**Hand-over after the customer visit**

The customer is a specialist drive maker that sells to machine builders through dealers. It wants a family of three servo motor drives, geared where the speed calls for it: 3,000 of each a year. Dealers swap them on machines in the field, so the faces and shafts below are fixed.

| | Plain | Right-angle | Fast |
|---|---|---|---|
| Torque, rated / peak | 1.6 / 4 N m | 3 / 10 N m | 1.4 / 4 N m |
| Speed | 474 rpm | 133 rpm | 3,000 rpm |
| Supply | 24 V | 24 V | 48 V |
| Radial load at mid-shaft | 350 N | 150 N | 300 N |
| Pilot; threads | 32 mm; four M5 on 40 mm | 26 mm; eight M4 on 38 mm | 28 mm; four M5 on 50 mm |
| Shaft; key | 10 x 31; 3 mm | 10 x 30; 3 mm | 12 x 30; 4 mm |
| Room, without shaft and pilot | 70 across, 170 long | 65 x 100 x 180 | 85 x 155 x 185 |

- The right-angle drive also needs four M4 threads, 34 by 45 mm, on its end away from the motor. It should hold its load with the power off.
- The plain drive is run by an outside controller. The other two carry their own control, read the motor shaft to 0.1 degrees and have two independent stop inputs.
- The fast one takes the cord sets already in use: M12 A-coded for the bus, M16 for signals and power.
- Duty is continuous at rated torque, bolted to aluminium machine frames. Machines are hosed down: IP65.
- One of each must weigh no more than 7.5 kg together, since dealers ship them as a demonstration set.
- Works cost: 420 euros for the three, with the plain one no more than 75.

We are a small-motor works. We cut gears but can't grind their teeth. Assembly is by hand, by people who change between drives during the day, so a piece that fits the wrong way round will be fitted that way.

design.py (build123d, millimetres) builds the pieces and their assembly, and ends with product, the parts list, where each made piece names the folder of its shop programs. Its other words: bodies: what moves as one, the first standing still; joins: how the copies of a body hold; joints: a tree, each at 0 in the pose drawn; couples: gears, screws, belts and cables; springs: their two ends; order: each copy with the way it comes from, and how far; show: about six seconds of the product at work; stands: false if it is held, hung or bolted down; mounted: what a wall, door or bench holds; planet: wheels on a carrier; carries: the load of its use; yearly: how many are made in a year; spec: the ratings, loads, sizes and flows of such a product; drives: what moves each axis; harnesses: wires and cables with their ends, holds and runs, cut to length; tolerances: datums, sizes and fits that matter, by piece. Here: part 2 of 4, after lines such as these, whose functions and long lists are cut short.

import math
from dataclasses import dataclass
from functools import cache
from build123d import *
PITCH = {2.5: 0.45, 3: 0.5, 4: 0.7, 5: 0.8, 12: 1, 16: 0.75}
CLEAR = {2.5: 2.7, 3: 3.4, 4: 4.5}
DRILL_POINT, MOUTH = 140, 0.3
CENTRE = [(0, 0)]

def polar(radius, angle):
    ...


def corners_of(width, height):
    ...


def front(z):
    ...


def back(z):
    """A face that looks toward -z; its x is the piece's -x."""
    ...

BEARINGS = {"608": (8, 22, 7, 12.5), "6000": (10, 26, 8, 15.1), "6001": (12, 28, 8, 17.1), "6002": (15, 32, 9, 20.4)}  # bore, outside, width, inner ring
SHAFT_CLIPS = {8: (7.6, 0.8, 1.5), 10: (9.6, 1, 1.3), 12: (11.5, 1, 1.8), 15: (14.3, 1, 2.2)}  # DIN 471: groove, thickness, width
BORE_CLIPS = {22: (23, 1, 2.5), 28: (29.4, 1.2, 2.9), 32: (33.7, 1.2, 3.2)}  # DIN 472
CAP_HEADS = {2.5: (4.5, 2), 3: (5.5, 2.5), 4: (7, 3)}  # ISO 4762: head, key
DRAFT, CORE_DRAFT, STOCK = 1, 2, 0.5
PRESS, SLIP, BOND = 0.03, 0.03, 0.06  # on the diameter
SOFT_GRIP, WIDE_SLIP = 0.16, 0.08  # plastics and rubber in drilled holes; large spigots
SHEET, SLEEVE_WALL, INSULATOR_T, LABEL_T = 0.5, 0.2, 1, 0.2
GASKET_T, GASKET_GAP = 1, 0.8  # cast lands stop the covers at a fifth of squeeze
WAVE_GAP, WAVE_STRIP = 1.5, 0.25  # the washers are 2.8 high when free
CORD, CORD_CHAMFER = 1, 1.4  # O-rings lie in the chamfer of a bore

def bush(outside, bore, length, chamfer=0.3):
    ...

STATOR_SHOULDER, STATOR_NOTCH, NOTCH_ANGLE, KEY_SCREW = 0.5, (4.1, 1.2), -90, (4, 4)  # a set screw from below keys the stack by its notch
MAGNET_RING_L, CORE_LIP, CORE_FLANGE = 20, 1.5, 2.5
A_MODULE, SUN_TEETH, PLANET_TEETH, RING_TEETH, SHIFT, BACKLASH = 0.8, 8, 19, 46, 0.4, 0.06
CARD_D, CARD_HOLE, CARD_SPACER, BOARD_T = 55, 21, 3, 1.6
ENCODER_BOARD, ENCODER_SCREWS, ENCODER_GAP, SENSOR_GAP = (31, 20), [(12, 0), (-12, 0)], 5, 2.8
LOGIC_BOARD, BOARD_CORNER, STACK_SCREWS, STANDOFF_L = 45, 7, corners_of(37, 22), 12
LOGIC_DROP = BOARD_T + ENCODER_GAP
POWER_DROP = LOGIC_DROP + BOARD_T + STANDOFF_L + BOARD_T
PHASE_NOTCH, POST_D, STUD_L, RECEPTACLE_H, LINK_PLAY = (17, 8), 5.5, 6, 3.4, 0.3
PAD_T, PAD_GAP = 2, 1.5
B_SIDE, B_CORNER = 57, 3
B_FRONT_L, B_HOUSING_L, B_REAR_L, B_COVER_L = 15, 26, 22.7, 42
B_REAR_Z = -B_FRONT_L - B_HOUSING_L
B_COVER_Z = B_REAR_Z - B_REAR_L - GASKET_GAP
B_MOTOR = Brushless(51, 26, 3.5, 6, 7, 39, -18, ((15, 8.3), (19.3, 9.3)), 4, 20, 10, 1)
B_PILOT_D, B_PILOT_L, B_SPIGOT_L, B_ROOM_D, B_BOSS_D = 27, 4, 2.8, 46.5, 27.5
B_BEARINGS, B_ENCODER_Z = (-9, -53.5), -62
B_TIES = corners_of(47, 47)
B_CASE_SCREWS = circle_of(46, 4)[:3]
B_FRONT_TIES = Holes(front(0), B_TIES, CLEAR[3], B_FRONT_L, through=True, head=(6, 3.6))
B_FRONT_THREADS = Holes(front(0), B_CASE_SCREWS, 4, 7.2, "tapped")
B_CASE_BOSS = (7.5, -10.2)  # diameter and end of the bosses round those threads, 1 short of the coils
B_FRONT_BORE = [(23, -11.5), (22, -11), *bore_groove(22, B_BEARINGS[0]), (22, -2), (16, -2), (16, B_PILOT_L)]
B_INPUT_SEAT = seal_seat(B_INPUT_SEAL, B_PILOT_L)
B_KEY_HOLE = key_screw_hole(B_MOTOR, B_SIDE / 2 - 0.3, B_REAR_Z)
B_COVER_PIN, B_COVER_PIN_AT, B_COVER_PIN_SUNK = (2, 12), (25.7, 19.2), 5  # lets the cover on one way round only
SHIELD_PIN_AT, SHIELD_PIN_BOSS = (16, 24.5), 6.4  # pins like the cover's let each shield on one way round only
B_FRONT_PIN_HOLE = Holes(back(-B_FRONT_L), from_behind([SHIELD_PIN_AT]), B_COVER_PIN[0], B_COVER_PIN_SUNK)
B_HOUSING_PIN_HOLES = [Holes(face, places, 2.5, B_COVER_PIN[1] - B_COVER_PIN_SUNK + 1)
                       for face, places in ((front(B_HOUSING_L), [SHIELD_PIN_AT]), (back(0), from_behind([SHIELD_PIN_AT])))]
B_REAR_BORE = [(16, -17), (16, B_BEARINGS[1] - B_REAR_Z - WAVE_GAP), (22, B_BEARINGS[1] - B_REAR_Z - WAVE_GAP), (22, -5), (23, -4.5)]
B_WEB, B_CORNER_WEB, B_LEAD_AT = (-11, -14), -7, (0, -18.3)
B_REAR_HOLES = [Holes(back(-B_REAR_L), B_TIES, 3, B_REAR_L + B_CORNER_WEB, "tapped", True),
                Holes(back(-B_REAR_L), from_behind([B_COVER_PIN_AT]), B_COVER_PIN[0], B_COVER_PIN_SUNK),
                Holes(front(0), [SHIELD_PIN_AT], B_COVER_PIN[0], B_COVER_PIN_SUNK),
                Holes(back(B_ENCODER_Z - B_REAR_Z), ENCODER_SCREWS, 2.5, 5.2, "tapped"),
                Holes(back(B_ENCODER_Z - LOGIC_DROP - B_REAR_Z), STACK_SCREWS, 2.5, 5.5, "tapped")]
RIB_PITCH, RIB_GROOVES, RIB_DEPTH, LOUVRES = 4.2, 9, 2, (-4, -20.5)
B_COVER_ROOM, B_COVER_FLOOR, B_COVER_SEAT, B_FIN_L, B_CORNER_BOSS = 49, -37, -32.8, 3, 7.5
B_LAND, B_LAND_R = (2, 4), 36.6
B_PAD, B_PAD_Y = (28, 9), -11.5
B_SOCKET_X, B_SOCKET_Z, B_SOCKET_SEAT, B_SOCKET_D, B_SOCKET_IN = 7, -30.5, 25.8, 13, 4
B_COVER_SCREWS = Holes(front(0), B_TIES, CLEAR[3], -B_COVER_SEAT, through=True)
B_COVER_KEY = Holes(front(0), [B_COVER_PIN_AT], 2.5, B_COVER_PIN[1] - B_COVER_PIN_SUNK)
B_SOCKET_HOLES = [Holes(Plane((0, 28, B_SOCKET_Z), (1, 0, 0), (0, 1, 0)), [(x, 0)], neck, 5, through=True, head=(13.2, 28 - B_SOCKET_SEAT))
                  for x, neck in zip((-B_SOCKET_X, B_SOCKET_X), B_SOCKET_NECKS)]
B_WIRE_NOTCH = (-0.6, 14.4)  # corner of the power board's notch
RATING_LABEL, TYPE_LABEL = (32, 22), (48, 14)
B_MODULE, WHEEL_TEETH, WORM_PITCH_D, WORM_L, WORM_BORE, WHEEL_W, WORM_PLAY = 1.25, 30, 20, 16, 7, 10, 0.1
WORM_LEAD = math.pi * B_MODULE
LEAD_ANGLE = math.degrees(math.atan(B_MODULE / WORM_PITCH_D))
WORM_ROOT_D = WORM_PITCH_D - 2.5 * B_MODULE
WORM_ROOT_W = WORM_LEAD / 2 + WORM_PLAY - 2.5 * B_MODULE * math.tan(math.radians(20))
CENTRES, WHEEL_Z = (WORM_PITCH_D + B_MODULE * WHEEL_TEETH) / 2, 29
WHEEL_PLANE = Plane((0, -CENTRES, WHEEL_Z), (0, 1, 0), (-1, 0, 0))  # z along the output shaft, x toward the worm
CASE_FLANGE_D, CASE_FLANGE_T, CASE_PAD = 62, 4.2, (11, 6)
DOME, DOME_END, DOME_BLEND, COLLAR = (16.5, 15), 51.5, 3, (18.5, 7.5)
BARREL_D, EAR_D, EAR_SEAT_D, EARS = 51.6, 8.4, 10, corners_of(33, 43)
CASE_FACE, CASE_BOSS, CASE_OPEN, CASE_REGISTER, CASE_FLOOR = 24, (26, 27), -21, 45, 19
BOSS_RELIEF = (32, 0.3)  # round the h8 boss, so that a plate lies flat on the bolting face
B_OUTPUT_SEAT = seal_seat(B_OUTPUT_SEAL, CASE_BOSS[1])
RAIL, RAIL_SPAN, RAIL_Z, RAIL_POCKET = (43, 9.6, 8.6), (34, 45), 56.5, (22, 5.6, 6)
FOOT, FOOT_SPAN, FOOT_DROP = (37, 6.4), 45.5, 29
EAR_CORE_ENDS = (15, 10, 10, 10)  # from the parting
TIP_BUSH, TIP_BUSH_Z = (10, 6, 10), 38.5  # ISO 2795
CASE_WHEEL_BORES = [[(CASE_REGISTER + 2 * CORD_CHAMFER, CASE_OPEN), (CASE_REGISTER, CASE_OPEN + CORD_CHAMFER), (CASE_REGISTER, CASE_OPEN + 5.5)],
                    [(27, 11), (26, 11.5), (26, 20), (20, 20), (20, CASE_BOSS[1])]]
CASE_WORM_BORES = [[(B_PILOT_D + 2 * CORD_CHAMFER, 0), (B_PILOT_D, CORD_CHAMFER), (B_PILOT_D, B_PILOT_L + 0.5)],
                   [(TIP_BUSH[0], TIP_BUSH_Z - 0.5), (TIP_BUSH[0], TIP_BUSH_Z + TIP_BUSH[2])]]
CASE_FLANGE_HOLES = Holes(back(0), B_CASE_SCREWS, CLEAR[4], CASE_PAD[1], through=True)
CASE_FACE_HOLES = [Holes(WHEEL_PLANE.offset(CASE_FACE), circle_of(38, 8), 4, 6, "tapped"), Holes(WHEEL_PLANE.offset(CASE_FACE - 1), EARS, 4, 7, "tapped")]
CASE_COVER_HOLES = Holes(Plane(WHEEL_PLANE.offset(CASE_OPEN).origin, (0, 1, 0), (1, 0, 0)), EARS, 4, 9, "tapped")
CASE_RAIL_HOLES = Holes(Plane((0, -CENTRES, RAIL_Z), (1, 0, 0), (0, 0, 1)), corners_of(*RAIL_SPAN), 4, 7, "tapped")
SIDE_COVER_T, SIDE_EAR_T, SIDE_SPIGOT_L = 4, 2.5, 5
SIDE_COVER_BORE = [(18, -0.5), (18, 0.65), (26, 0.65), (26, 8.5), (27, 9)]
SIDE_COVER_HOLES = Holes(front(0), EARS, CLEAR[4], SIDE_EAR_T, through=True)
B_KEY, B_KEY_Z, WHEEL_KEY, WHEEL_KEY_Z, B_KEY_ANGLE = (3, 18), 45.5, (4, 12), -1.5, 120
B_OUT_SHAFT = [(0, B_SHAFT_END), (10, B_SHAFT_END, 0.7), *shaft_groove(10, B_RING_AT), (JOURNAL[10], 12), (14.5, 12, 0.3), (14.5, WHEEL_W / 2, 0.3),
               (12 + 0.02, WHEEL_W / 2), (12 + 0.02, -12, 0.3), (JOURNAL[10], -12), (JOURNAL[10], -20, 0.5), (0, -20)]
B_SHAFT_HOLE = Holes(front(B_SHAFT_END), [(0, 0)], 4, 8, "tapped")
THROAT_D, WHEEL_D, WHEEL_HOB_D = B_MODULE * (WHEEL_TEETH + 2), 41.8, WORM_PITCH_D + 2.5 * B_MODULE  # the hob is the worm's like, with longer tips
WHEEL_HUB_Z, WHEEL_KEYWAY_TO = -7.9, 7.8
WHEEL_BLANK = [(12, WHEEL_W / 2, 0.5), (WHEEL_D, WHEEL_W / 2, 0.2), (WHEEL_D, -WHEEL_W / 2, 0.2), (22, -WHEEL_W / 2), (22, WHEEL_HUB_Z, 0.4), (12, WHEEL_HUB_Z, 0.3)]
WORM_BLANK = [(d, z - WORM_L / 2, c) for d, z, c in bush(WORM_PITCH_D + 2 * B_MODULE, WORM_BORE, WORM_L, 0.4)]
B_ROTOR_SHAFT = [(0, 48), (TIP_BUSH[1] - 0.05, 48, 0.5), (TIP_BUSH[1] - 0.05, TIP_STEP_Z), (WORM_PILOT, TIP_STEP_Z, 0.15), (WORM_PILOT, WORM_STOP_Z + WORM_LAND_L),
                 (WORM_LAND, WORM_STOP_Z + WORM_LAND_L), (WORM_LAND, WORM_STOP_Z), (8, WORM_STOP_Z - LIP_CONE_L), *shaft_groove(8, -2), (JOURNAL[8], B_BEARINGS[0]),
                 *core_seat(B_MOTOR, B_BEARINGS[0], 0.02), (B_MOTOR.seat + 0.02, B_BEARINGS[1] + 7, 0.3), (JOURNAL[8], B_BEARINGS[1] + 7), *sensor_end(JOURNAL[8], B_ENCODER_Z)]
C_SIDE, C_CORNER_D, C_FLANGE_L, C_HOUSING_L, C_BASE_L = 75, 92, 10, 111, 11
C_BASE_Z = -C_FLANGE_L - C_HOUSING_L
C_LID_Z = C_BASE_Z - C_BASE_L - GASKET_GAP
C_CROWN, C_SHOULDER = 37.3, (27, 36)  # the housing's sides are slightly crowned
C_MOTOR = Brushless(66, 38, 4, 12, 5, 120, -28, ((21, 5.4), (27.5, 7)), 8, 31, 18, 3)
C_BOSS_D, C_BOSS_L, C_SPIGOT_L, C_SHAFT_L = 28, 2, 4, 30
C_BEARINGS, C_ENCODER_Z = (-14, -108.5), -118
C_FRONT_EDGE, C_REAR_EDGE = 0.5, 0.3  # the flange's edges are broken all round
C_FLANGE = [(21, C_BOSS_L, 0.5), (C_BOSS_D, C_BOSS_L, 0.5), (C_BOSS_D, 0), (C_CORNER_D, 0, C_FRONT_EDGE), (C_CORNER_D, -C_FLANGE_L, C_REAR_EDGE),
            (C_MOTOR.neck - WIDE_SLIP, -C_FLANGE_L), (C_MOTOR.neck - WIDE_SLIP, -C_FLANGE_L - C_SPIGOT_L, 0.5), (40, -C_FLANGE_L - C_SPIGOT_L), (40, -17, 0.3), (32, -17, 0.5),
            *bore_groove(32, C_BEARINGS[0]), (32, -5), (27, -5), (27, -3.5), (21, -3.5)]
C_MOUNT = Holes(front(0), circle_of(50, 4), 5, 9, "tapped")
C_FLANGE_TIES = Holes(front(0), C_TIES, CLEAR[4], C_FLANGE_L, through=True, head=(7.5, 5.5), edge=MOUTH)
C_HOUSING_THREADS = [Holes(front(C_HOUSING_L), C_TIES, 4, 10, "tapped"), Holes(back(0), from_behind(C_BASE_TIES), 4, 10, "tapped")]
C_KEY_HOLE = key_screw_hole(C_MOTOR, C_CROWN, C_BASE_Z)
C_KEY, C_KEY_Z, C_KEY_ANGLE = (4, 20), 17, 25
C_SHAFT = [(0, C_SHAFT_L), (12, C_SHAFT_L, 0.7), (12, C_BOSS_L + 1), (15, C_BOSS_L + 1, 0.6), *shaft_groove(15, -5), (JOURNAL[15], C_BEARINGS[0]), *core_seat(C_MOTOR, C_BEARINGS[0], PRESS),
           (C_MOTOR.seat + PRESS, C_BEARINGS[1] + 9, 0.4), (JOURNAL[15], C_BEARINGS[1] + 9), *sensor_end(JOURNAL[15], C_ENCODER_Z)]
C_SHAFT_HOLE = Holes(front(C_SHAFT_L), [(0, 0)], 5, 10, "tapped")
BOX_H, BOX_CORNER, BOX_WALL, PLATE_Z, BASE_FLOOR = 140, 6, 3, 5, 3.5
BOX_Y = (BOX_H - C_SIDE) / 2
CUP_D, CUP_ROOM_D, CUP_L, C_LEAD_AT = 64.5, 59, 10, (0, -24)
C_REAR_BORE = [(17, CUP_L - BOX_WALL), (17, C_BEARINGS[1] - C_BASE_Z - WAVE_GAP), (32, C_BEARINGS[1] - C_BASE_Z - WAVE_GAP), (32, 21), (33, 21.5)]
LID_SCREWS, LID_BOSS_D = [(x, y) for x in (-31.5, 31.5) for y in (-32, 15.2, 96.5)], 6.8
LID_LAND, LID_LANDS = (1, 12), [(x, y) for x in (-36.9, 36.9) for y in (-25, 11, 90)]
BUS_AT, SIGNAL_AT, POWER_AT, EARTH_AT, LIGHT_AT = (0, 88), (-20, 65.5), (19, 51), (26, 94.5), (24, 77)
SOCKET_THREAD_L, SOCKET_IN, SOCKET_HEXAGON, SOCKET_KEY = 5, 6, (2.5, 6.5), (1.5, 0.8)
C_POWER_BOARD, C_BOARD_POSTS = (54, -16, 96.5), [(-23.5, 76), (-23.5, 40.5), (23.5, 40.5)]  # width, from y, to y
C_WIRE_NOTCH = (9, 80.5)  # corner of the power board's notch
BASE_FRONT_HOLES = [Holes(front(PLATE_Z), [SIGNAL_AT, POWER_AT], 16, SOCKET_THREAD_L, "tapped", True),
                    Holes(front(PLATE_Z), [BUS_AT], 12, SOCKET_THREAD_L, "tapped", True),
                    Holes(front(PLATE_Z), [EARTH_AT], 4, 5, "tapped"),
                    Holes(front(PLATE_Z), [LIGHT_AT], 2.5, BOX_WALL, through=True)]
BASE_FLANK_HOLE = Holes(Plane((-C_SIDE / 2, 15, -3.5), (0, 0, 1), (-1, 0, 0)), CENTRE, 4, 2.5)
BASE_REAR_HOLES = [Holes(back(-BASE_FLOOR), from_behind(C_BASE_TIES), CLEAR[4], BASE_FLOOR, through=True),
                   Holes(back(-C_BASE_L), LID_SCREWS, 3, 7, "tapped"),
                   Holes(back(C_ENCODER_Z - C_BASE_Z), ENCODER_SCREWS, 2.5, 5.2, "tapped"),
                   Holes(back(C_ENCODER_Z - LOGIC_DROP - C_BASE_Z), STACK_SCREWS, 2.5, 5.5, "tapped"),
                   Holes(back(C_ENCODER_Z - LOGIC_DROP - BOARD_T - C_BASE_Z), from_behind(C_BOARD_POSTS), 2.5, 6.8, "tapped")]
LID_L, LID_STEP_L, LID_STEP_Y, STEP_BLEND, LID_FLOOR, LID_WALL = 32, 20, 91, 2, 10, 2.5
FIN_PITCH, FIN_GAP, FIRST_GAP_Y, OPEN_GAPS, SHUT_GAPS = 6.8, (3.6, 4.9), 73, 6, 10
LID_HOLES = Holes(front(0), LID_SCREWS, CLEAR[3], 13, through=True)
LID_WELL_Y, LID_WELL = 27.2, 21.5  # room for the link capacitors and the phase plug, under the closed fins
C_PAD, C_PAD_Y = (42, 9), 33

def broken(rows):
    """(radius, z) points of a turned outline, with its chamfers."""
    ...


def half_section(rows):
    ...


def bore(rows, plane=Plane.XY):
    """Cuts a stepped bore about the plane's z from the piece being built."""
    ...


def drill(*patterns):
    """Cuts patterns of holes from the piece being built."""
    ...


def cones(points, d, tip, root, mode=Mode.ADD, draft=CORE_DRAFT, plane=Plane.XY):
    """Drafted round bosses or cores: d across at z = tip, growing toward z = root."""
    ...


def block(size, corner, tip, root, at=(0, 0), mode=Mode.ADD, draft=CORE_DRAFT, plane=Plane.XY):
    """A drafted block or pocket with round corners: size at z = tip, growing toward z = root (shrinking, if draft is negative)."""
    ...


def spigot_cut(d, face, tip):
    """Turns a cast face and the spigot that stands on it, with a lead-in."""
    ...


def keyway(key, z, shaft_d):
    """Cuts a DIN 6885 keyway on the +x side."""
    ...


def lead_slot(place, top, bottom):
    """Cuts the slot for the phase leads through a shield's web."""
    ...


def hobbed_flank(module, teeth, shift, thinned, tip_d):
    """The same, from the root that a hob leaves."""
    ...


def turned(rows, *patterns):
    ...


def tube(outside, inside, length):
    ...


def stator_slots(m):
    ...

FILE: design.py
def stator_notch(m):
    """Behind a tooth; it lines the sheets up in the pack, and the pack in its housing."""
    with BuildSketch() as notch, PolarLocations(m.outside / 2 - STATOR_NOTCH[1], 1, NOTCH_ANGLE):
        Rectangle(STATOR_NOTCH[1] + 0.3, STATOR_NOTCH[0], align=(Align.MIN, Align.CENTER))
    return notch.sketch


def stator_lamination(m):
    with BuildPart() as piece:
        with BuildSketch():
            Circle((m.outside - BOND) / 2)
            Circle(m.bore / 2, mode=Mode.SUBTRACT)
            add([stator_slots(m), stator_notch(m)], mode=Mode.SUBTRACT)
        extrude(amount=SHEET)
    return piece.part


def end_insulator(m):
    """Covers the stack's end, with a rim that keeps the coils off the housing."""
    wall = 0.24 * m.yoke
    rim = m.outside / 2 - m.yoke + wall
    with BuildPart() as piece:
        with BuildSketch():
            Circle(rim)
            Circle(m.bore / 2 + 0.3, mode=Mode.SUBTRACT)
            add(stator_slots(m), mode=Mode.SUBTRACT)
        extrude(amount=INSULATOR_T)
        with BuildSketch():
            Circle(rim)
            Circle(rim - wall, mode=Mode.SUBTRACT)
        extrude(amount=2.5 * INSULATOR_T)
    return piece.part


def stator_winding(m):
    """A coil on each tooth, and the ring of wire behind them that joins them in star."""
    ring_r, ring_z = m.lead_ring
    with BuildPart() as coil:
        for r, half in m.coil:
            with BuildSketch(Plane.YZ.offset(r)), Locations((0, m.length / 2)):
                RectangleRounded(2 * half, m.length + 2 * (INSULATOR_T + half) - m.tooth, half - 1)
        loft(ruled=True)
        with Locations((0, 0, m.length / 2)):
            Box(m.outside, m.tooth + 0.6, m.length + 2 * INSULATOR_T, mode=Mode.SUBTRACT)
    with BuildPart() as piece:
        with BuildSketch(front(ring_z)):
            Circle(ring_r + 1.8)
            Circle(ring_r - 1.8, mode=Mode.SUBTRACT)
        extrude(amount=2.6)
        with PolarLocations(0, m.teeth, NOTCH_ANGLE):
            add(coil.part)
    return piece.part


def rotor_core_rows(m):
    """The lip stops the magnets; the flange stops the sleeve, and is spotted to balance the rotor."""
    lip = m.rings * MAGNET_RING_L
    flange, end = lip + CORE_LIP, lip + CORE_LIP + CORE_FLANGE
    return [(m.seat, end, 0.3), (m.rotor, end, 0.3), (m.rotor, flange), (m.core + 2.5, flange), (m.core + 2.5, lip), (m.core, lip), (m.core, 0, 0.5), (m.seat, 0, 0.5)]


def rotor_magnet(m):
    """One ring carries all the poles; its chamfers lead the sleeve on."""
    return turned(bush(m.rotor - 2 * SLEEVE_WALL - BOND, m.core + BOND, MAGNET_RING_L, 0.5))


def sleeve_length(m):
    return m.rings * MAGNET_RING_L + CORE_LIP


def rotor_sleeve(m):
    return tube(m.rotor, m.rotor - 2 * SLEEVE_WALL, sleeve_length(m))


def make_b_stator_lamination():
    return stator_lamination(B_MOTOR)


def make_c_stator_lamination():
    return stator_lamination(C_MOTOR)


def make_b_end_insulator():
    return end_insulator(B_MOTOR)


def make_c_end_insulator():
    return end_insulator(C_MOTOR)


def make_b_rotor_core():
    return turned(rotor_core_rows(B_MOTOR))


def make_c_rotor_core():
    return turned(rotor_core_rows(C_MOTOR))


def make_b_rotor_sleeve():
    return rotor_sleeve(B_MOTOR)


def make_c_rotor_sleeve():
    return rotor_sleeve(C_MOTOR)


def make_encoder_board():
    with BuildPart() as piece:
        with BuildSketch():
            RectangleRounded(*ENCODER_BOARD, 5)
            with Locations(*ENCODER_SCREWS):
                Circle(CLEAR[2.5] / 2, mode=Mode.SUBTRACT)
        extrude(amount=BOARD_T)
    return piece.part


def stack_board():
    with BuildSketch() as sketch:
        Rectangle(LOGIC_BOARD, LOGIC_BOARD)
        chamfer(sketch.vertices(), BOARD_CORNER)
        with Locations(*STACK_SCREWS):
            Circle(CLEAR[2.5] / 2, mode=Mode.SUBTRACT)
    return sketch.sketch


def make_logic_board():
    with BuildPart() as piece:
        with BuildSketch():
            add(stack_board())
            with Locations((0, -LOGIC_BOARD / 2)):
                RectangleRounded(PHASE_NOTCH[0], 2 * PHASE_NOTCH[1], 2, mode=Mode.SUBTRACT)
        extrude(amount=BOARD_T)
    return piece.part


def make_b_power_board():
    with BuildPart() as piece:
        with BuildSketch():
            add(stack_board())
            with Locations(B_WIRE_NOTCH):
                RectangleRounded(LOGIC_BOARD, LOGIC_BOARD, 2, align=Align.MIN, mode=Mode.SUBTRACT)
        extrude(amount=BOARD_T)
    return piece.part


def make_c_power_board():
    width, y0, y1 = C_POWER_BOARD
    with BuildPart() as piece:
        with BuildSketch():
            with Locations((0, (y0 + y1) / 2)):
                RectangleRounded(width, y1 - y0, 3)
            with Locations(*STACK_SCREWS, *C_BOARD_POSTS):
                Circle(CLEAR[2.5] / 2, mode=Mode.SUBTRACT)
            with Locations(C_WIRE_NOTCH):
                RectangleRounded(width, width, 3, align=Align.MIN, mode=Mode.SUBTRACT)
        extrude(amount=BOARD_T)
    return piece.part


# ======================================================================== drive B

RIB_PLACES = [RIB_PITCH * (k - (RIB_GROOVES - 1) / 2) for k in range(RIB_GROOVES)]


def corner_pockets(floor, mouth, wall):
    """Cores out the four corners of a square shield, round its screws"""
    with BuildPart(mode=Mode.PRIVATE) as pocket:
        for z in (floor, mouth):
            less = abs(mouth - z) * math.tan(math.radians(CORE_DRAFT))
            with BuildSketch(front(z)) as outline:
                Rectangle(B_SIDE / 2 - wall - less, B_SIDE / 2 - wall - less, align=Align.MIN)
                Circle(B_MOTOR.outside / 2 + 2 + less, mode=Mode.SUBTRACT)
                fillet(outline.vertices(), 1.5 - less)
        loft(ruled=True)
    add([Rot(0, 0, turn) * pocket.part for turn in (0, 90, 180, 270)], mode=Mode.SUBTRACT)


def cast_b_front_shield():
    face, tip = -B_FRONT_L - STOCK, -B_FRONT_L - B_SPIGOT_L
    with BuildPart() as piece:
        block((B_SIDE, B_SIDE), B_CORNER, face, 0, draft=-0.7)
        fillet(piece.edges().group_by(Axis.Z)[-1], 0.8)
        cones(CENTRE, B_PILOT_D + 2 * STOCK, B_PILOT_L, 0)
        cones(CENTRE, B_MOTOR.neck + 2 * STOCK, tip, face)
        cones(CENTRE, B_ROOM_D - 0.8, -4, tip, Mode.SUBTRACT)
        cones(CENTRE, B_BOSS_D, B_FRONT_BORE[0][1], -4)
        cones(B_CASE_SCREWS, *B_CASE_BOSS, -4)
        corner_pockets(-6, face, 2)
        cones([SHIELD_PIN_AT], SHIELD_PIN_BOSS, face, -5)
        cones(CENTRE, 22 - 3 * STOCK, -2 - STOCK, -12, Mode.SUBTRACT)
        cones(CENTRE, 16 - 3 * STOCK, B_PILOT_L - 1.5, -3, Mode.SUBTRACT)
    return piece.part


def make_b_front_shield():
    with BuildPart() as piece:
        add(cast_b_front_shield())
        spigot_cut(B_MOTOR.neck - SLIP, -B_FRONT_L, -B_FRONT_L - B_SPIGOT_L)
        spigot_cut(B_PILOT_D - SLIP, 0, B_PILOT_L)
        bore(B_FRONT_BORE)
        bore(B_INPUT_SEAT)
        drill(B_FRONT_TIES, B_FRONT_THREADS, B_FRONT_PIN_HOLE)
    return piece.part


def housing_bore(m, rear_z, length):
    """From the rear, where the stator goes in up to the shoulder."""
    shoulder = m.top - rear_z
    return [(m.outside + 2 * CORD_CHAMFER, 0), (m.outside, CORD_CHAMFER), (m.outside, shoulder), (m.neck, shoulder),
            (m.neck, length - CORD_CHAMFER), (m.neck + 2 * CORD_CHAMFER, length)]


def b_housing_profile():
    with BuildSketch() as profile:
        RectangleRounded(B_SIDE - 0.6, B_SIDE - 0.6, B_CORNER)
        Circle(B_MOTOR.neck / 2 - STOCK, mode=Mode.SUBTRACT)
        with Locations(*B_TIES):
            Circle(2, mode=Mode.SUBTRACT)
    return profile.sketch


def make_b_motor_housing():
    with BuildPart() as piece:
        extrude(b_housing_profile(), B_HOUSING_L)
        bore(housing_bore(B_MOTOR, B_REAR_Z, B_HOUSING_L))
        drill(B_KEY_HOLE, *B_HOUSING_PIN_HOLES)
    return piece.part


def rib_grooves(z0, z1, draft, sides):
    """The grooves between the cooling ribs, widening toward the rear; side 0 is +x."""
    with BuildPart() as groove:
        for z in (z0, z1):
            skin, more = B_SIDE / 2 + z * math.tan(math.radians(draft)), (z0 - z) * 0.006
            with BuildSketch(front(z)):
                Polygon((skin - RIB_DEPTH, -0.6 - more), (skin + 1, -1.35 - more), (skin + 1, 1.35 + more), (skin - RIB_DEPTH, 0.6 + more), align=None)
        loft(ruled=True)
    return [Rot(0, 0, side) * Pos(0, y) * groove.part for side in sides for y in RIB_PLACES]


def louvres(side):
    """The closed grooves in one flank of the rear shield."""
    with BuildPart() as groove:
        block((1.5, LOUVRES[0] - LOUVRES[1] - 1), 0.5, B_SIDE / 2 - RIB_DEPTH, B_SIDE / 2 + 1, (0, sum(LOUVRES) / 2), draft=14, plane=Plane.YZ)
    return [Rot(0, 0, side) * Pos(0, y) * groove.part for y in RIB_PLACES]


def cast_b_rear_shield():
    encoder = B_ENCODER_Z - B_REAR_Z
    with BuildPart() as piece:
        block((B_SIDE, B_SIDE), B_CORNER, STOCK, -B_REAR_L, draft=-0.6)
        add(louvres(0) + louvres(180) + rib_grooves(-17, -B_REAR_L, 0.6, (90, 270)), mode=Mode.SUBTRACT)
        cones(CENTRE, B_MOTOR.outside + 2 * STOCK, B_SPIGOT_L, STOCK)
        block((B_COVER_ROOM - 0.5, B_COVER_ROOM - 0.5), 12.5, -B_REAR_L - 2, -B_REAR_L)
        cones(CENTRE, B_ROOM_D - 0.8, B_WEB[0], B_SPIGOT_L, Mode.SUBTRACT)
        block((45, 45), 10.8, B_WEB[1], -B_REAR_L - 2, mode=Mode.SUBTRACT)
        cones(CENTRE, B_BOSS_D, B_REAR_BORE[-1][1], B_WEB[0])
        cones(CENTRE, B_BOSS_D, B_REAR_BORE[0][1], B_WEB[1])
        for turn in (45, 135, 225, 315):
            block(B_LAND, 0.6, -B_REAR_L - GASKET_GAP, -B_REAR_L, (B_LAND_R, 0), draft=4, plane=Plane.XY.rotated((0, 0, turn)))
        corner_pockets(B_CORNER_WEB, STOCK, 2.9)
        cones([SHIELD_PIN_AT], SHIELD_PIN_BOSS, STOCK, B_CORNER_WEB - 1)
        cones(ENCODER_SCREWS, POST_D, encoder, B_WEB[1])
        for mouth, depth in ((-B_REAR_L, 6), (B_CORNER_WEB, -6)):
            cones(B_TIES, 2.1, mouth + depth, mouth, Mode.SUBTRACT, 1.8)
        for x, y in STACK_SCREWS:
            block((POST_D + 2.5, POST_D), 2, encoder - LOGIC_DROP, B_WEB[1], (x + math.copysign(1.25, x), y))
        cones(CENTRE, 22 - 3 * STOCK, B_REAR_BORE[1][1] + STOCK, B_REAR_BORE[-1][1] + 1, Mode.SUBTRACT)
    return piece.part


def make_b_rear_shield():
    with BuildPart() as piece:
        add(cast_b_rear_shield())
        spigot_cut(B_MOTOR.outside - SLIP, 0, B_SPIGOT_L)
        bore(B_REAR_BORE)
        drill(*B_REAR_HOLES)
        lead_slot(B_LEAD_AT, *B_WEB)
    return piece.part


def cast_b_electronics_cover():
    pedestal = B_ENCODER_Z - POWER_DROP - PAD_GAP - B_COVER_Z
    with BuildPart() as room:
        block((B_COVER_ROOM, B_COVER_ROOM), 2, 0, B_COVER_FLOOR, draft=-1.3)
        cones(B_TIES, B_CORNER_BOSS, 0, B_COVER_FLOOR, Mode.SUBTRACT, 1.3)
        cones([B_COVER_PIN_AT], 5, 0, B_COVER_FLOOR, Mode.SUBTRACT, 1.3)
        block(B_PAD, 2, pedestal, B_COVER_FLOOR, (0, B_PAD_Y), Mode.SUBTRACT)  # takes the power board's heat
    with BuildPart() as piece:
        block((B_SIDE, B_SIDE), B_CORNER, 0, -B_COVER_L, draft=-DRAFT)
        fillet(piece.edges().group_by(Axis.Z)[0], 1.2)
        for x, y in corners_of(B_SIDE, B_SIDE):
            block((16.4, 16.4), 3, B_COVER_SEAT, -B_COVER_L, (x, y), Mode.SUBTRACT)
        add(rib_grooves(0, -B_COVER_L, DRAFT, (0, 90, 180, 270)), mode=Mode.SUBTRACT)
        for y in RIB_PLACES:
            block((2 * B_SIDE, 1.5), 0.5, B_FIN_L - B_COVER_L, -B_COVER_L, (0, y), Mode.SUBTRACT, 8)
        block((B_PAD[0] - 5, B_PAD[1] - 5), 1, pedestal - 2.5, -B_COVER_L, (0, B_PAD_Y), Mode.SUBTRACT)
        add(room.part, mode=Mode.SUBTRACT)
    return piece.part


def make_b_electronics_cover():
    with BuildPart() as piece:
        add(cast_b_electronics_cover())
        drill(B_COVER_SCREWS, B_COVER_KEY, *B_SOCKET_HOLES)
    return piece.part


def make_b_cover_gasket():
    with BuildPart() as piece:
        with BuildSketch():
            Rectangle(B_SIDE - 1.5, B_SIDE - 1.5)
            RegularPolygon(math.hypot(*B_TIES[0]), 4, major_radius=False, mode=Mode.INTERSECT)
            RectangleRounded(B_COVER_ROOM, B_COVER_ROOM, 12, mode=Mode.SUBTRACT)
            with Locations(*B_TIES):
                Circle(CLEAR[3] / 2, mode=Mode.SUBTRACT)
            with Locations((B_COVER_PIN_AT[0] + 2, B_COVER_PIN_AT[1])):
                SlotCenterToCenter(4, B_COVER_PIN[0] + 0.2, mode=Mode.SUBTRACT)
        extrude(amount=GASKET_T)
    return piece.part


def label(size):
    with BuildPart() as piece:
        with BuildSketch():
            RectangleRounded(*size, 1)
        extrude(amount=LABEL_T)
    return piece.part


def make_rating_label():
    return label(RATING_LABEL)


def make_type_label():
    return label(TYPE_LABEL)


def make_b_rotor_shaft():
    return turned(B_ROTOR_SHAFT)


def make_worm():
    """Single start, right hand; at z = 0 the groove lies on +x."""
    # The flanks are polished after hardening where a gear maker would grind them
    root, top = WORM_ROOT_D / 2, WORM_PITCH_D / 2 + B_MODULE + 0.2
    narrow = WORM_ROOT_W / 2
    wide = narrow + (top - root) * math.tan(math.radians(20))
    turns = math.ceil(WORM_L / 2 / WORM_LEAD)
    with BuildPart() as groove:
        with BuildLine() as path:
            Helix(WORM_LEAD, WORM_LEAD, WORM_PITCH_D / 2)
        with BuildSketch(Plane.XZ):
            Polygon((root, -narrow), (top, -wide), (top, wide), (root, narrow), align=None)
        sweep(path=path.line, is_frenet=True)
    with BuildPart() as piece:
        revolve(half_section(WORM_BLANK).rotate(Axis.Z, 45), Axis.Z)
        for k in range(-turns, turns):
            add(Pos(0, 0, k * WORM_LEAD) * groove.part, mode=Mode.SUBTRACT)
    return piece.part


def throat_shift(z):
    """The profile shift of the wheel's teeth at z, where the plunged hob stands further off."""
    return (WHEEL_HOB_D / 2 - math.sqrt(WHEEL_HOB_D ** 2 / 4 - z ** 2)) / B_MODULE


def make_worm_wheel():
    """Throated: rim and teeth wrap round the worm, which bears on them along lines."""
    twist = math.degrees(math.tan(math.radians(LEAD_ANGLE)) / (B_MODULE * WHEEL_TEETH / 2))
    with BuildPart() as gap:
        for z in ((WHEEL_W + 0.4) * k / 4 for k in range(-2, 3)):
            side = hobbed_flank(B_MODULE, WHEEL_TEETH, throat_shift(z), BACKLASH, WHEEL_D + 0.4)
            near, far = ([polar(r, twist * z + tooth + way * a) for r, a in side] for tooth, way in ((0, 1), (360 / WHEEL_TEETH, -1)))
            with BuildSketch(front(z)):
                with BuildLine():
                    Polyline(*near[2::-1], *far[:3])
                    Spline(*near[2:])
                    Spline(*far[2:])
                    Line(near[-1], far[-1])
                make_face()
        loft()
    with BuildPart() as piece:
        with BuildSketch(Plane.XZ):
            with BuildLine():
                Polyline(*broken(WHEEL_BLANK), close=True)
            make_face()
            with Locations((CENTRES, 0)):
                Circle(CENTRES - THROAT_D / 2, mode=Mode.SUBTRACT)
        revolve(axis=Axis.Z)
        with PolarLocations(0, WHEEL_TEETH):
            add(gap.part, mode=Mode.SUBTRACT)
        Box(WHEEL_KEYWAY_TO, WHEEL_KEY[0], 2 * WHEEL_W, align=(Align.MIN, Align.CENTER, Align.CENTER), mode=Mode.SUBTRACT)
    return piece.part


def make_b_output_shaft():
    with BuildPart() as piece:
        revolve(half_section(B_OUT_SHAFT), Axis.Z)
        drill(B_SHAFT_HOLE)
        keyway(B_KEY, B_KEY_Z, 10)
        keyway(WHEEL_KEY, WHEEL_KEY_Z, 12)
    return piece.part


def barrel_outline(plane, less):
    """The wheel barrel with its four screw bosses, smaller all round by less."""
    with BuildSketch(plane) as sketch:
        Circle(BARREL_D / 2 - less)
        with Locations(*EARS):
            Circle(EAR_D / 2 - less)
        fillet(sketch.vertices().filter_by(lambda v: abs(math.hypot(v.X, v.Y) + less - BARREL_D / 2) < 0.01 and abs(v.Y) > 1), 2.5 + less)
    return sketch.sketch


def dome_outline(radius, z):
    """Round over the worm, with upright flanks down into the barrel."""
    with BuildSketch(front(z)) as sketch:
        with BuildLine():
            ThreePointArc((radius, 0), (0, radius), (-radius, 0))
            Polyline((-radius, 0), (-radius, -12), (radius, -12), (radius, 0))
        make_face()
    return sketch.sketch


def bar_outline(plane, length, width, corner):
    """A rail or foot, which is widest on the parting."""
    x, y = length / 2, width / 2
    with BuildSketch(plane) as sketch:
        Polygon((x, y - 0.35), (0, y), (-x, y - 0.35), (-x, 0.35 - y), (0, -y), (x, 0.35 - y), align=None)
        fillet(sketch.vertices().filter_by(lambda v: abs(v.X) > 1), corner)
    return sketch.sketch


def ear_cores(side):
    """The cored holes in the screw bosses, from the output's side (1) or the cover's (-1)."""
    mouth = CASE_FACE - 1 if side > 0 else CASE_OPEN - STOCK
    with BuildPart() as cores:
        for place, tip in zip(EARS, EAR_CORE_ENDS):
            cones([place], 3.2, mouth, side * tip, draft=-0.7, plane=WHEEL_PLANE)
    return cores.part


def worm_room():
    """What the die's slide cores out from the motor's side."""
    with BuildPart() as room:
        cones(CENTRE, 24, TIP_BUSH_Z + TIP_BUSH[2], -1, draft=1.2)
        cones(CENTRE, 14.8, TIP_BUSH_Z - 0.5, DOME_END, Mode.SUBTRACT)
        cones(CENTRE, TIP_BUSH[0] - 3 * STOCK, TIP_BUSH_Z + TIP_BUSH[2] - STOCK, TIP_BUSH_Z - 1)
        cones(CENTRE, TIP_BUSH[0] - 3 * STOCK, TIP_BUSH_Z + 1.5, TIP_BUSH_Z - 1, draft=30)  # leads the bush in
    return room.part


def flange_pockets():
    """Core out the lump where flange and barrel meet"""
    with BuildPart() as pockets:
        cones([polar(20, angle) for angle in (-116, -90, -64)], 6.4, 4.5, -1, draft=3)
    return pockets.part

def wheel_room():
    with BuildPart() as room:
        cones(CENTRE, 42.4, CASE_FLOOR, CASE_OPEN - STOCK, draft=1.3, plane=WHEEL_PLANE)
        cones(CENTRE, 31.5, 11, CASE_FLOOR, Mode.SUBTRACT, plane=WHEEL_PLANE)
        cones(CASE_FACE_HOLES[0].at, 7.5, 14, CASE_FLOOR, Mode.SUBTRACT, plane=WHEEL_PLANE)
        cones(CENTRE, 26 - 3 * STOCK, 20 - STOCK, 10, plane=WHEEL_PLANE)
        cones(CENTRE, 20 - 3 * STOCK, CASE_BOSS[1] - 1.5, 19, plane=WHEEL_PLANE)
    return room.part


FOOT_PLANE = Plane((0, -CENTRES, WHEEL_Z), (1, 0, 0), (0, -1, 0))


def rail_pockets():
    with BuildPart() as pockets:
        for y in (-CENTRES + RAIL_SPAN[1] / 2, -CENTRES - RAIL_SPAN[1] / 2):
            block(RAIL_POCKET[:2], 1.6, RAIL_Z + STOCK, RAIL_Z - RAIL_POCKET[2], (0, y), draft=-3)
    return pockets.part


@cache
def worm_case_skin():
    slope = math.tan(math.radians(DRAFT))
    with BuildPart() as barrel:
        loft([barrel_outline(WHEEL_PLANE.offset(w), abs(w) * slope) for w in (CASE_OPEN - STOCK, 0, CASE_FACE - 1)], ruled=True)
        fillet(barrel.faces().sort_by(Axis.X)[0].edges(), 1.2)
        revolve(WHEEL_PLANE * half_section([(0, CASE_FACE - 2), (47.5, CASE_FACE - 2), (47, CASE_FACE + STOCK, 1),
                                            (CASE_BOSS[0] + 2 * STOCK + 0.2, CASE_FACE + STOCK), (CASE_BOSS[0] + 2 * STOCK, CASE_BOSS[1]), (0, CASE_BOSS[1])]),
                Axis(WHEEL_PLANE.origin, WHEEL_PLANE.z_dir))
    with BuildPart() as dome:
        loft([dome_outline(DOME[0], 2), dome_outline(DOME[1], DOME_END + 1)], ruled=True)
        split(bisect_by=Plane.YZ)
        split(bisect_by=Plane((0, 0, DOME_END), z_dir=(-slope, 0, -1)))
        fillet(dome.faces().sort_by(Axis.Z)[-1].edges().filter_by(lambda e: e.center().X > 1 and e.center().Y > -11), 1.5)
        loft([dome_outline(r, z) for r, z in ((COLLAR[0] + 1.6, 3), (COLLAR[0], 5), (COLLAR[0] - 0.5, COLLAR[1]), (DOME[0] + 0.3, 8.6), (DOME[0] - 0.6, 11))], ruled=True)
        split(bisect_by=Plane.YZ)
        mirror(about=Plane.YZ)
    with BuildPart() as flange:
        cones(CENTRE, CASE_FLANGE_D - 0.6, CASE_PAD[1], -1, draft=3)
        with BuildSketch(front(-1)):
            half, low = B_SIDE / 2 - 0.1, B_SIDE / 2 * (1 - slope)
            Polygon((half, low), (0, half + 0.1), (-half, low), (-half, -low), (0, -half - 0.1), (half, -low), align=None)
        extrude(amount=CASE_PAD[1] + 1, mode=Mode.INTERSECT)
        with BuildPart(mode=Mode.SUBTRACT):
            with BuildSketch(Plane.XZ):
                edge = CASE_FLANGE_T - B_SIDE * slope
                Polygon((-B_SIDE, edge), (0, CASE_FLANGE_T), (B_SIDE, edge), (B_SIDE, 10), (-B_SIDE, 10), align=None)
                Polygon((-B_SIDE, -2), (B_SIDE, -2), (B_SIDE, 0.2), (0, -0.8), (-B_SIDE, 0.2), align=None)
            extrude(amount=B_SIDE, both=True)
            for x, y in B_CASE_SCREWS:
                block((20, CASE_PAD[0] - 2) if abs(x) > 1 else (CASE_PAD[0] - 2, 20), 1, CASE_PAD[1] + 0.1, 3, (x, y), Mode.SUBTRACT, 25)
        for side in (1, -1):
            split(bisect_by=Plane((side * B_CASE_SCREWS[0][0], 0, CASE_PAD[1]), z_dir=(-0.01 * side, 0, -1)))
        with Locations((0, EARS[0][0] - CENTRES, 3.3)):
            Box(-2 * CASE_OPEN, 13, 6, align=(Align.CENTER, Align.MAX, Align.MIN))
    with BuildPart() as rail:
        extrude(bar_outline(front(RAIL_Z + STOCK), *RAIL[:2], 3.8), RAIL[2] + STOCK, dir=(0, 0, -1))
        chamfer(rail.faces().sort_by(Axis.Z)[-1].edges(), 0.6 + STOCK)
        for side in (1, -1):
            split(bisect_by=Plane((0, 0, RAIL_Z - RAIL[2] + 0.1), z_dir=(side * slope, 0, 1)))
    with BuildPart() as foot:
        extrude(bar_outline(FOOT_PLANE.offset(FOOT_DROP), *FOOT, 2), 12, dir=(0, 1, 0))
        chamfer(foot.faces().sort_by(Axis.Y)[0].edges(), 0.8)
    with BuildPart() as blend:
        r, w, reach = BARREL_D / 2 - 0.4, sum(DOME) / 2, math.degrees(math.atan2(EARS[0][1], EARS[0][0]))
        with BuildSketch(Plane.XZ.rotated((0, 0, -reach))):
            with BuildLine():
                RadiusArc((r, w + DOME_BLEND), (r + DOME_BLEND - 0.5, w + 0.1), -DOME_BLEND)
                Polyline((r + DOME_BLEND - 0.5, w + 0.1), (r + 5.5, w - 1), (r - 1, w - 1), (r - 1, w + DOME_BLEND), (r, w + DOME_BLEND))
            make_face()
        revolve(axis=Axis.Z, revolution_arc=2 * reach)
        mirror(about=Plane.XY)
    with BuildPart() as piece:
        add([barrel.part, dome.part, flange.part])
        add(WHEEL_PLANE.location * blend.part)
        with Locations((0, -CENTRES)), GridLocations(1, RAIL_SPAN[1], 1, 2):
            add(rail.part)
        with Locations((0, 0, FOOT_SPAN / 2), (0, 0, -FOOT_SPAN / 2)):
            add(foot.part)
    return piece.part


def cast_worm_case():
    with BuildPart() as piece:
        add(worm_case_skin())
        for room in (wheel_room(), worm_room(), flange_pockets(), rail_pockets(), ear_cores(1), ear_cores(-1)):
            add(room, mode=Mode.SUBTRACT)
    return piece.part


def make_worm_case():
    with BuildPart() as piece:
        add(cast_worm_case())
        split(bisect_by=Plane.XY)
        split(bisect_by=back(RAIL_Z))
        boss, relief = CASE_BOSS[0] - SLIP, CASE_FACE - BOSS_RELIEF[1]
        revolve(WHEEL_PLANE * half_section([(boss, relief), (BOSS_RELIEF[0], relief), (BOSS_RELIEF[0], CASE_FACE), (BARREL_D - 2, CASE_FACE), (BARREL_D - 2, CASE_BOSS[1]),
                                            (boss - 2 * MOUTH, CASE_BOSS[1]), (boss, CASE_BOSS[1] - MOUTH)]), Axis(WHEEL_PLANE.origin, WHEEL_PLANE.z_dir), mode=Mode.SUBTRACT)
        with BuildSketch(WHEEL_PLANE.offset(CASE_OPEN)):
            Circle(BARREL_D / 2)
            with Locations(*EARS):
                Circle(EAR_SEAT_D / 2)
        extrude(amount=-10, mode=Mode.SUBTRACT)
        for rows in (*CASE_WHEEL_BORES, B_OUTPUT_SEAT):
            bore(rows, WHEEL_PLANE)
        for rows in CASE_WORM_BORES:
            bore(rows)
        drill(CASE_FLANGE_HOLES, *CASE_FACE_HOLES, CASE_COVER_HOLES, CASE_RAIL_HOLES)
    return piece.part


def cast_side_cover():
    with BuildPart() as piece:
        loft([barrel_outline(front(STOCK), 0.4), barrel_outline(front(-SIDE_EAR_T), 0.5)], ruled=True)
        cones(CENTRE, 44, -SIDE_COVER_T, -SIDE_EAR_T, draft=30)
        cones(CENTRE, CASE_REGISTER + 2 * STOCK, SIDE_SPIGOT_L, STOCK)
        cones(CENTRE, 39.5, -0.5, SIDE_SPIGOT_L, Mode.SUBTRACT, 3)
        cones(CENTRE, 31.5, SIDE_COVER_BORE[-1][1], -0.5)
        cones(CENTRE, 26 - 3 * STOCK, SIDE_COVER_BORE[2][1] + STOCK, 10, Mode.SUBTRACT)
        cones(CENTRE, SIDE_COVER_BORE[0][0], SIDE_COVER_BORE[0][1], 2, Mode.SUBTRACT, 3)
    return piece.part


def make_side_cover():
    with BuildPart() as piece:
        add(cast_side_cover())
        spigot_cut(CASE_REGISTER - SLIP, 0, SIDE_SPIGOT_L)
        bore(SIDE_COVER_BORE[2:])
        drill(SIDE_COVER_HOLES)
    return piece.part


def b_socket(neck, pins, pin_d):
    """A low panel socket that seals in its hole and catches behind the wall; its seat is z = 0."""
    with BuildPart() as piece:
        revolve(half_section([(0, 1.5), (8.4, 1.5), (8.4, 5.2, 0.4), (B_SOCKET_D, 5.2, 1), (B_SOCKET_D, 0), (neck + SOFT_GRIP, 0),
                              (neck + SOFT_GRIP, -2.15), (neck + 0.8, -2.15), (neck - 0.4, -B_SOCKET_IN), (0, -B_SOCKET_IN)]), Axis.Z)
        with Locations((0, 5, 5.2)):
            Box(2, 4, 2, mode=Mode.SUBTRACT)
        with BuildSketch(front(1.5)), Locations(*pins):
            Circle(pin_d / 2)
        extrude(amount=2.8)
    return piece.part


# ======================================================================== drive C

def make_c_front_flange():
    half = C_SIDE / 2
    with BuildPart() as flat:
        with BuildSketch(Plane.XZ):
            Polygon((half - C_FRONT_EDGE, 0), (half, -C_FRONT_EDGE), (half, C_REAR_EDGE - C_FLANGE_L), (half - C_REAR_EDGE, -C_FLANGE_L),
                    (C_SIDE, -C_FLANGE_L), (C_SIDE, 0), align=None)
        extrude(amount=half, both=True)
    with BuildPart() as piece:
        revolve(half_section(C_FLANGE), Axis.Z)
        with PolarLocations(0, 4):
            add(flat.part, mode=Mode.SUBTRACT)
        drill(C_MOUNT, C_FLANGE_TIES)
    return piece.part


def c_housing_profile():
    x, y = C_SHOULDER
    with BuildSketch() as profile:
        with BuildLine():
            for turn in (0, 90, 180, 270):
                a, crown, b, c = (Vector(*p).rotate(Axis.Z, turn) for p in ((x, y), (0, C_CROWN), (-x, y), (-y, x)))
                ThreePointArc(a, crown, b)
                Line(b, c)
        make_face()
        fillet(profile.vertices(), 2)
        Circle(C_MOTOR.neck / 2 - STOCK, mode=Mode.SUBTRACT)
    return profile.sketch


def make_c_motor_housing():
    with BuildPart() as piece:
        extrude(c_housing_profile(), C_HOUSING_L, dir=(0, 0, 1))
        bore(housing_bore(C_MOTOR, C_BASE_Z, C_HOUSING_L))
        drill(*C_HOUSING_THREADS, C_KEY_HOLE)
    return piece.part


def make_c_rotor_shaft():
    with BuildPart() as piece:
        revolve(half_section(C_SHAFT), Axis.Z)
        drill(C_SHAFT_HOLE)
        keyway(C_KEY, C_KEY_Z, 12)
    return piece.part


def housing_relief(z, more):
    """Where the raised socket plate keeps clear of the motor housing."""
    x, y = C_SHOULDER[0] + more / 2, C_SHOULDER[1] + more
    with BuildSketch(front(z)) as sketch:
        with BuildLine():
            ThreePointArc((x, y), (0, C_CROWN + more), (-x, y))
            for s in (1, -1):
                Spline((s * x, y), (s * (x + 5), y - 2.5), tangents=((s, -0.1), (s, 0)))
                RadiusArc((s * (x + 5), y - 2.5), (s * (x + 10.4), y + 0.9), -s * BOX_CORNER)
                Polyline((s * (x + 10.4), y + 0.9), (s * C_SIDE, y + 0.9), (s * C_SIDE, -C_SIDE), (0, -C_SIDE))
        make_face()
    return sketch.sketch


def lid_bosses(tip, root):
    """Takes the screw bosses, which are tied to the walls, out of a room."""
    for x, y in LID_SCREWS:
        out = 0 if abs(y - BOX_Y) < BOX_H / 4 else math.copysign(3, y - BOX_Y)
        block((LID_BOSS_D + 6, LID_BOSS_D + 2 * abs(out)), 3.3, tip, root, (x + math.copysign(3, x), y + out), Mode.SUBTRACT, 1.5)


def cast_controller_base():
    encoder, inside = C_ENCODER_Z - C_BASE_Z, PLATE_Z - BOX_WALL
    with BuildPart() as room:
        block((C_SIDE - 2 * BOX_WALL, BOX_H - 2 * BOX_WALL), 3, -C_BASE_L, inside, (0, BOX_Y), draft=-1.5)
        loft([housing_relief(-BASE_FLOOR, 3.4), housing_relief(PLATE_Z, 3.8)], ruled=True, mode=Mode.SUBTRACT)
        cones(CENTRE, CUP_ROOM_D - 1, CUP_L - BOX_WALL, -BASE_FLOOR - 1)
        lid_bosses(-C_BASE_L, inside)
        cones([SIGNAL_AT, POWER_AT], 21, PLATE_Z - SOCKET_THREAD_L, inside, Mode.SUBTRACT)
        cones([BUS_AT], 17, PLATE_Z - SOCKET_THREAD_L, inside, Mode.SUBTRACT)
        block((9, 11), 3, -3, inside, (EARTH_AT[0] + 0.5, EARTH_AT[1] + 2), Mode.SUBTRACT)
        cones(ENCODER_SCREWS, POST_D, encoder, CUP_L, Mode.SUBTRACT)
        cones(STACK_SCREWS, POST_D, encoder - LOGIC_DROP, CUP_L, Mode.SUBTRACT)
        cones(C_BOARD_POSTS, POST_D, encoder - LOGIC_DROP - BOARD_T, inside, Mode.SUBTRACT)
    with BuildPart() as piece:
        block((C_SIDE, BOX_H), BOX_CORNER, -C_BASE_L, PLATE_Z, (0, BOX_Y), draft=-DRAFT)
        fillet(piece.edges().group_by(Axis.Z)[-1], 0.8)
        loft([housing_relief(0, 0.5), housing_relief(PLATE_Z + 1, 0.8)], ruled=True, mode=Mode.SUBTRACT)
        cones(CENTRE, C_MOTOR.outside + 2 * STOCK, C_SPIGOT_L, 0)
        cones(CENTRE, CUP_D - 0.5, CUP_L, C_SPIGOT_L)
        cones(CENTRE, 38, C_REAR_BORE[-1][1], CUP_L)
        for land in LID_LANDS:
            block(LID_LAND, 0.3, -C_BASE_L - GASKET_GAP, -C_BASE_L, land, draft=4)
        cones(CENTRE, 32 - 3 * STOCK, C_REAR_BORE[1][1] + STOCK, C_REAR_BORE[-1][1] + 1, Mode.SUBTRACT)
        add(room.part, mode=Mode.SUBTRACT)
    return piece.part


def make_controller_base():
    d = C_MOTOR.outside - WIDE_SLIP
    with BuildPart() as piece:
        add(cast_controller_base())
        revolve(half_section([(d, 0), (d + 4, 0), (d + 4, C_SPIGOT_L), (d, C_SPIGOT_L)]), Axis.Z, mode=Mode.SUBTRACT)
        bore(C_REAR_BORE)
        drill(*BASE_FRONT_HOLES, *BASE_REAR_HOLES, BASE_FLANK_HOLE)
        lead_slot(C_LEAD_AT, CUP_L, CUP_L - BOX_WALL)
    return piece.part


def cast_finned_lid():
    root, low = -LID_FLOOR - LID_WALL, -C_SIDE / 2
    gap_draft = math.degrees(math.atan((FIN_GAP[1] - FIN_GAP[0]) / 2 / (LID_L + root)))
    hump = (FIRST_GAP_Y + FIN_GAP[1] / 2 + 2, LID_STEP_Y - 2.5)
    with BuildPart() as room:
        inner, bottom, top = C_SIDE - 2 * BOX_WALL, low + BOX_WALL + 0.5, BOX_H + low - BOX_WALL
        block((inner, BOX_H - 2 * BOX_WALL), 3, 0, -LID_FLOOR, (0, BOX_Y), draft=-1.5)
        block((inner - 1, top - hump[0]), 3, -LID_FLOOR, LID_WALL - LID_STEP_L, (0, (top + hump[0]) / 2 - 0.5), draft=-1.5)
        block((inner - 2, hump[1] - hump[0]), 2, LID_WALL - LID_STEP_L, LID_WALL - LID_L, (0, sum(hump) / 2), draft=-1.5)
        block((inner - 1, LID_WELL_Y - bottom), 3, -LID_FLOOR, -LID_WELL, (0, (LID_WELL_Y + bottom) / 2), draft=-1.5)
        lid_bosses(0, -LID_WELL)
        cones(LID_SCREWS, 10, -LID_FLOOR - 0.5, -LID_WELL, Mode.SUBTRACT)
        block(C_PAD, 2, C_ENCODER_Z - POWER_DROP - PAD_GAP - C_LID_Z, -LID_FLOOR, (0, C_PAD_Y), Mode.SUBTRACT, 5)
    with BuildPart() as fins:
        block((C_SIDE - 0.8, LID_STEP_Y - low - 0.4), BOX_CORNER - 0.4, -LID_FLOOR, -LID_L, (0, (LID_STEP_Y + low + 0.4) / 2), draft=-DRAFT)
        fillet(fins.edges().group_by(Axis.Z)[0], 1.2)
    with BuildPart() as piece:
        block((C_SIDE, BOX_H), BOX_CORNER, 0, -LID_STEP_L, (0, BOX_Y), draft=-DRAFT)
        fillet(piece.edges().group_by(Axis.Z)[0], 2)
        add(fins.part)
        with BuildSketch(Plane.YZ), Locations((LID_STEP_Y - 0.25, -LID_STEP_L)):
            Rectangle(2 * STEP_BLEND, STEP_BLEND, align=(Align.CENTER, Align.MAX))
            with Locations((STEP_BLEND, -STEP_BLEND)):
                Circle(STEP_BLEND + 0.01, mode=Mode.SUBTRACT)
        extrude(amount=LID_SCREWS[-1][0] - 4, both=True)
        for k in range(OPEN_GAPS + SHUT_GAPS):
            y = FIRST_GAP_Y - k * FIN_PITCH
            by_screw = any(abs(y - screw[1]) < FIN_PITCH for screw in LID_SCREWS)
            width = 2 * C_SIDE if k < OPEN_GAPS else 51 if by_screw else C_SIDE - 8
            floor = root if y > LID_WELL_Y else -LID_WELL - LID_WALL
            wider = (FIN_GAP[1] - FIN_GAP[0]) * (root - floor) / (LID_L + root)
            block((width + wider, FIN_GAP[0] + wider), 1.2 + wider / 2, floor, -LID_L, (0, y), Mode.SUBTRACT, gap_draft)
        cones(LID_SCREWS, 6, -LID_HOLES.depth, -LID_L, Mode.SUBTRACT, DRAFT)
        add(room.part, mode=Mode.SUBTRACT)
    return piece.part


def make_finned_lid():
    with BuildPart() as piece:
        add(cast_finned_lid())
        drill(LID_HOLES)
    return piece.part


def make_lid_gasket():
    with BuildPart() as piece:
        with BuildSketch():
            with Locations((0, BOX_Y)):
                RectangleRounded(C_SIDE - 0.4, BOX_H - 0.4, BOX_CORNER)
                RectangleRounded(C_SIDE - 2 * BOX_WALL - 1, BOX_H - 2 * BOX_WALL - 1, 3, mode=Mode.SUBTRACT)
            with Locations(*LID_SCREWS):
                Circle(LID_BOSS_D / 2 + 0.3)
                Circle(CLEAR[3] / 2, mode=Mode.SUBTRACT)
            with Locations(*LID_LANDS):
                RectangleRounded(LID_LAND[0] + 0.4, LID_LAND[1] + 0.8, 0.2, mode=Mode.SUBTRACT)
        extrude(amount=GASKET_T)
    return piece.part


def ridges(d, pitch, top, bottom):
    """Rows, going down, of a thread drawn as rings."""
    return [(d - pitch * (1 - k % 2), top - k * pitch / 2) for k in range(2 * int((top - bottom) / pitch))]


def c_socket(s):
    """With collar, hexagon, coupling thread and the key that lets its plug in one way only; its seat is z = 0."""
    # Its insert, and the O-ring that it comes with under its collar, are not drawn apart
    (low, high), (body, shoulder), (cavity, depth) = SOCKET_HEXAGON, s.body, s.cavity
    floor, collar, pitch = s.length - depth, s.flats - 1.5, PITCH[s.thread]
    with BuildPart() as piece:
        revolve(half_section([(0, floor), (cavity, floor), (cavity, s.length, 0.3), (s.thread - pitch, s.length, 0.6), *ridges(s.thread, pitch, s.length - s.nose, shoulder),
                              *ridges(body, 1, shoulder, high), (body, high - 0.5), (collar, high - 0.5), (collar, 0), (s.thread, 0), (s.thread, -SOCKET_IN, 0.5), (0, -SOCKET_IN)]), Axis.Z)
        with BuildPart():
            with BuildSketch(front(low)):
                RegularPolygon(s.flats / 2, 6, major_radius=False, rotation=30)
            extrude(amount=high - low)
            revolve(half_section([(0, low), (1.13 * s.flats, low, 0.9), (1.13 * s.flats, high, 0.9), (0, high)]), Axis.Z, mode=Mode.INTERSECT)
        with BuildSketch(front(floor)), Locations(*s.pins):
            Circle(s.pin_d / 2)
        extrude(amount=depth - 2.5)
        with BuildSketch(front(floor)), Locations((0, cavity / 2)):
            SlotOverall(2 * SOCKET_KEY[1], SOCKET_KEY[0], rotation=90)
        extrude(amount=depth - 0.5)
    return piece.part


# ======================================================================== standard parts

@cache
def cap_screw(d, length):
    head, key = CAP_HEADS[d]
    with BuildPart() as piece:
        revolve(half_section([(0, d), (head, d, 0.1 * d), (head, 0), (d, 0), (d, -length, 0.12 * d), (0, -length)]), Axis.Z)
        with BuildSketch(front(d)):
            RegularPolygon(key / 2, 6, major_radius=False)
        extrude(amount=-0.55 * d, mode=Mode.SUBTRACT)
    return piece.part


@cache
def button_screw():
    """ISO 7380, M4 x 10."""
    with BuildPart() as piece:
        with BuildSketch(Plane.XZ):
            with BuildLine():
                Polyline((1.7, 2.2), (0, 2.2), (0, -10), (1.5, -10), (2, -9.5), (2, 0), (3.8, 0), (3.8, 0.4))
                RadiusArc((1.7, 2.2), (3.8, 0.4), 4.4)
            make_face()
        revolve(axis=Axis.Z)
        with BuildSketch(front(2.2)):
            RegularPolygon(1.25, 6, major_radius=False)
        extrude(amount=-1.4, mode=Mode.SUBTRACT)
    return piece.part


def set_screw(d, length):
    """ISO 4026; its top is z = 0."""
    with BuildPart() as piece:
        revolve(half_section([(0, 0), (d, 0), (d, -length, 0.12 * d), (0, -length)]), Axis.Z)
        with BuildSketch():
            RegularPolygon(d / 4, 6, major_radius=False)
        extrude(amount=-0.4 * d, mode=Mode.SUBTRACT)
    return piece.part


def spring_pin(d, length):
    """ISO 8752, as it sits in its hole."""
    with BuildPart() as piece:
        revolve(half_section([(0.6 * d, length), (d + PRESS, length, 0.1 * d), (d + PRESS, 0, 0.1 * d), (0.6 * d, 0)]), Axis.Z)
        Box(d, 0.2, 2 * length, align=(Align.MAX, Align.CENTER, Align.CENTER), mode=Mode.SUBTRACT)
    return piece.part


@cache
def inner_ring(size):
    inside, _, width, ring = BEARINGS[size]
    return turned([(inside, 0), (ring, 0), (ring, width / 2 - 1.5), (ring - 1.6, width / 2), (ring, width / 2 + 1.5), (ring, width), (inside, width)])


@cache
def outer_ring(size):
    """With its balls and seals."""
    _, outside, width, ring = BEARINGS[size]
    return turned([(ring + 0.1, 0.3), (outside - 4, 0.3), (outside - 4, 0), (outside, 0), (outside, width), (outside - 4, width), (outside - 4, width - 0.3),
                   (ring + 0.1, width - 0.3), (ring + 0.1, width / 2 + 1.55), (ring - 1.55, width / 2), (ring + 0.1, width / 2 - 1.55)])


def wave_washer(outside, inside):
    """Three waves, 0.2 higher than their room."""
    swing, reach = (WAVE_GAP + 0.2 - WAVE_STRIP) / 2, outside / 2 - 0.8
    wave = [(reach * k / 6, swing * (1 - math.sin(math.pi * k / 4))) for k in range(-8, 9)]
    with BuildPart() as piece:
        with BuildSketch(Plane.XZ):
            with BuildLine():
                lower, upper = Spline(*wave), Spline(*[(x, z + WAVE_STRIP) for x, z in wave])
                Line(lower @ 0, upper @ 0)
                Line(lower @ 1, upper @ 1)
            make_face()
        extrude(amount=outside, both=True)
        add(Pos(0, 0, -1) * tube(outside, inside, WAVE_GAP + 2), mode=Mode.INTERSECT)
    return piece.part


def circlip(outside, inside, thick, eyes):
    with BuildPart() as piece:
        with BuildSketch():
            Circle(outside / 2)
            Circle(inside / 2, mode=Mode.SUBTRACT)
            with Locations((eyes, 2), (eyes, -2)):
                Circle(1.3)
                Circle(0.55, mode=Mode.SUBTRACT)
            Rectangle(outside, 1.6, align=(Align.MIN, Align.CENTER), mode=Mode.SUBTRACT)
        extrude(amount=thick)
    return piece.part


def shaft_clip(d):
    groove, thick, width = SHAFT_CLIPS[d]
    return circlip(groove + 2 * width, groove, thick, groove / 2 + 1.1)


def bore_clip(d):
    groove, thick, width = BORE_CLIPS[d]
    return circlip(groove, groove - 2 * width, thick, groove / 2 - width)
